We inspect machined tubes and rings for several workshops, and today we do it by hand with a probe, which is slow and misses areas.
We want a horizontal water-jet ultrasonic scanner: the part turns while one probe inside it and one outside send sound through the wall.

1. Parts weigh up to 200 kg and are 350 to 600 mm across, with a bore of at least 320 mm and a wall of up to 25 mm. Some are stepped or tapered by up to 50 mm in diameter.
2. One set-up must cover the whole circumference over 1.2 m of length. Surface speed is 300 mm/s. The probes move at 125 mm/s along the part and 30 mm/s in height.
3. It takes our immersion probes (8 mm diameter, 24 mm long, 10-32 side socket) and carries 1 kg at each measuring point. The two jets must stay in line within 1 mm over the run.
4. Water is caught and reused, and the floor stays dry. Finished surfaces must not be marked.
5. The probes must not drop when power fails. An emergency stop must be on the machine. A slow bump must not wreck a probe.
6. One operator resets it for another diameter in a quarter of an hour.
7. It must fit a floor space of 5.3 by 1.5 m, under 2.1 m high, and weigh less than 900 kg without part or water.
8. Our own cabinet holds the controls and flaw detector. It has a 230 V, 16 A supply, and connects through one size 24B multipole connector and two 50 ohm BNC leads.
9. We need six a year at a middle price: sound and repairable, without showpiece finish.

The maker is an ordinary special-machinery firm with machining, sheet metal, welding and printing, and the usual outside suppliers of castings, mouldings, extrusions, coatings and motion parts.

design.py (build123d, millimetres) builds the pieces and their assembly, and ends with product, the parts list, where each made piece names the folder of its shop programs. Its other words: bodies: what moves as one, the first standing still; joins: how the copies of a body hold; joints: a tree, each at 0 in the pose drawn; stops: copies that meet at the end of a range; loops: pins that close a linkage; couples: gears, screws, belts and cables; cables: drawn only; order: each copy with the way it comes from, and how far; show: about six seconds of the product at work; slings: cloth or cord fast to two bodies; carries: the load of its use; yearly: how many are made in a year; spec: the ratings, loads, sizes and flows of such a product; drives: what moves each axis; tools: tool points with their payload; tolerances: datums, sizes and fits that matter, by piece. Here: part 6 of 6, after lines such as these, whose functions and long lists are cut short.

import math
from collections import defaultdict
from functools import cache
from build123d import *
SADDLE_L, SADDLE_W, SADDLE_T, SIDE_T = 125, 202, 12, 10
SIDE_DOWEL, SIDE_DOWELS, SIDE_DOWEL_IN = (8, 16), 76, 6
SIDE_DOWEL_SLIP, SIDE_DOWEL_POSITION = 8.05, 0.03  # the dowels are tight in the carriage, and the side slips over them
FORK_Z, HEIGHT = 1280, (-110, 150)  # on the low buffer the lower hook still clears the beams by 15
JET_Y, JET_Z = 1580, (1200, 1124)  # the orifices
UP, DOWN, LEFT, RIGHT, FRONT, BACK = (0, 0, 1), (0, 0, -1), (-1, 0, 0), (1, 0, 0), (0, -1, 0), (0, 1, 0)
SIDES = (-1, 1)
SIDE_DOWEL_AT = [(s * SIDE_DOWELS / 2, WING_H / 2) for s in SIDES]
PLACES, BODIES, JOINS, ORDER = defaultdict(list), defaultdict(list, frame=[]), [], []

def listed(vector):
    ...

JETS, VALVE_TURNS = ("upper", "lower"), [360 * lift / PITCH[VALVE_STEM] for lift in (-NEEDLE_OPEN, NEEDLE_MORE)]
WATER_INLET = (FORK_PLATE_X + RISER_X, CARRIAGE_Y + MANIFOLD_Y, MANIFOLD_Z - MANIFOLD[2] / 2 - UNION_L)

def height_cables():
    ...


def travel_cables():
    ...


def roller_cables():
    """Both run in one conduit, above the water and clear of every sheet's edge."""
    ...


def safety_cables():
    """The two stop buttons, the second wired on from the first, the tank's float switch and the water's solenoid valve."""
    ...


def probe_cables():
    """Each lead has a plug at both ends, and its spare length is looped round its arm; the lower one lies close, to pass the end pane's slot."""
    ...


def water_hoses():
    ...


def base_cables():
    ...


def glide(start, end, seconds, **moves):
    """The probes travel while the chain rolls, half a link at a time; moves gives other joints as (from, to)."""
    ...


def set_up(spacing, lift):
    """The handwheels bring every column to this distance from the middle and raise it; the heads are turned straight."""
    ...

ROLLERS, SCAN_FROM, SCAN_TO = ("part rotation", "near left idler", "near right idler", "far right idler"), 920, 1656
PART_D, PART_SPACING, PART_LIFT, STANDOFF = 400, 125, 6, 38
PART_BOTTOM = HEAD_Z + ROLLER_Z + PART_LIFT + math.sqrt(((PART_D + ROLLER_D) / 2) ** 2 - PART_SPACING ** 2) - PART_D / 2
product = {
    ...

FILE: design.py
    "tolerances": {
        "Carriage": {"features": [{"at": [x, s * (SADDLE_W / 2 - SIDE_T - 2), z], "d": SIDE_DOWEL[0], "position": SIDE_DOWEL_POSITION}
                                  for s in SIDES for x, z in SIDE_DOWEL_AT]},
        "Saddle side": {"features": [{"at": [x, SIDE_T / 2 - 2, z], "d": SIDE_DOWEL_SLIP, "position": SIDE_DOWEL_POSITION} for x, z in SIDE_DOWEL_AT]},
    },
    # The fork clears the beams, the pane and the rim at every height. The height drive trips at 150 N more than the fork needs:
    # a jet that meets the part has then sprung its arm by 28, to 52 MPa.
    "drives": [
        {"joint": "probe travel", "by": ["Travel servo stator-1", "Travel servo rotor-1"], "rated": 360, "peak": 1080, "speed": 125, "brake": False},
        {"joint": "probe height", "by": ["Height servo stator-1", "Height servo rotor-1"], "rated": 360, "peak": 1080, "speed": 30, "brake": True},
        {"joint": "part rotation", "by": ["Roller servo stator-1", "Roller servo rotor-1"], "rated": 21, "peak": 42, "speed": 300, "brake": False},  # the coupling's rating
    ],
    "tools": [{"on": f"Nozzle tip-{k + 1}", "at": [0, JET_Y, z], "payload_kg": 1} for k, z in enumerate(JET_Z)],
    # All supplies come from the cabinet through the base connector, behind a 16 A breaker with 30 mA earth-leakage trip.
    # The stop buttons on the cabinet, the front post and the tray's front lie in series in two channels. Each drops the contactor ahead of the three
    # drives and the pump, shuts the water, and takes the 24 V off the brake, which then holds the fork.
    # The controller runs the pump and opens the solenoid valve only while the jets are over the tray (travel past 400) and the float is up.
    #   Rail            Source                  Volts    Amps            Reaches                 Cable
    #   travel motor    400 W servo drive 1     200 AC   2.8, 8.4 peak   travel servo            4 x 1.0 mm2, 7 mm, up the rear post
    #   height motor    100 W servo drive 2     200 AC   1.1, 3.3 peak   height servo            4 x 0.5 mm2, 7 mm, through the chain
    #   brake           drive 2's brake relay   24 DC    0.3             height servo's brake    2 x 0.5 mm2 in the same cable
    #   roller motor    400 W servo drive 3     200 AC   2.8, 8.4 peak   roller servo            4 x 1.0 mm2, 7 mm, through the tray's glands and the conduit
    #   encoders        each servo's drive      5 DC     0.15 each       the three encoders      3 screened pairs, 6 mm, beside each motor cable
    #   pump            pump relay, 2 A fuse    230 AC   0.6             pump                    3 x 0.75 mm2, 7 mm, along the base
    #   water valve     controller output       24 DC    0.33            solenoid valve          2 x 0.5 mm2, 4 mm, along the base
    #   water level     controller input        24 DC    0.01            float switch            2 x 0.25 mm2, 4 mm, along the base
    #   stop circuit    safety relay            24 DC    0.05            stop buttons            4 x 0.25 mm2, 4 mm, up the front post, and on to the tray's front
    #   sensors         24 V unit, F1 0.3 A     24 DC    0.15            sensor board J1         8 x 0.25 mm2, 5 mm, in the junction box
    #                   J2, J3 height limits; J4 front limit, J5 home, J6 rear limit; J7 index: 3 x 0.14 mm2, 3 mm, each to a PNP input of the controller
    #   ultrasound      flaw detector           pulses   none            sending and receiving probe: a yellow 50 ohm lead from each coaxial socket
    #   earth           the connector's PE      none     none            earth lugs on the base, the pump shelf and the tray; a core in each motor and pump cable
    "cables": [*height_cables(), *travel_cables(), *roller_cables(), *safety_cables(), *probe_cables(), *base_cables(), *water_hoses()],
    "order": ORDER,
    "show": [
        {"move": {**set_up(PART_SPACING, PART_LIFT), "probe height": HEIGHT[0]}, "seconds": 1.2},
        {"move": {"probe height": round(PART_BOTTOM - STANDOFF - JET_Z[1])}, "seconds": 0.8},
        *glide(0, SCAN_FROM, 1.7),
        *glide(SCAN_FROM, SCAN_TO, 3, **{roller: (0, 720) for roller in ROLLERS}),
    ],
    "carries": [{"on": [f"Roller tyre-{k + 1}" for k in range(4)], "newtons": 2000}],
    "spec": {
        "grams": 770000,
        "size": [4860, 1290, 1820],
        "loads": [{"on": "Roller tyre-1", "newtons": 770, "way": LEFT}],  # the spreading force of 200 kg on the widest setting
        "volts": 230,
        "watts": 1000,
        "flows": [{"of": "water", "bar": 1, "in": listed(Vector(WATER_INLET) + Vector(0, 0, 5)), "out": [0, JET_Y, z - 3 * s],
                   "open": {f"{name} valve": 0}, "shut": {f"{name} valve": VALVE_TURNS[0]}} for name, s, z in zip(JETS, SIDES, JET_Z)],
    },
}
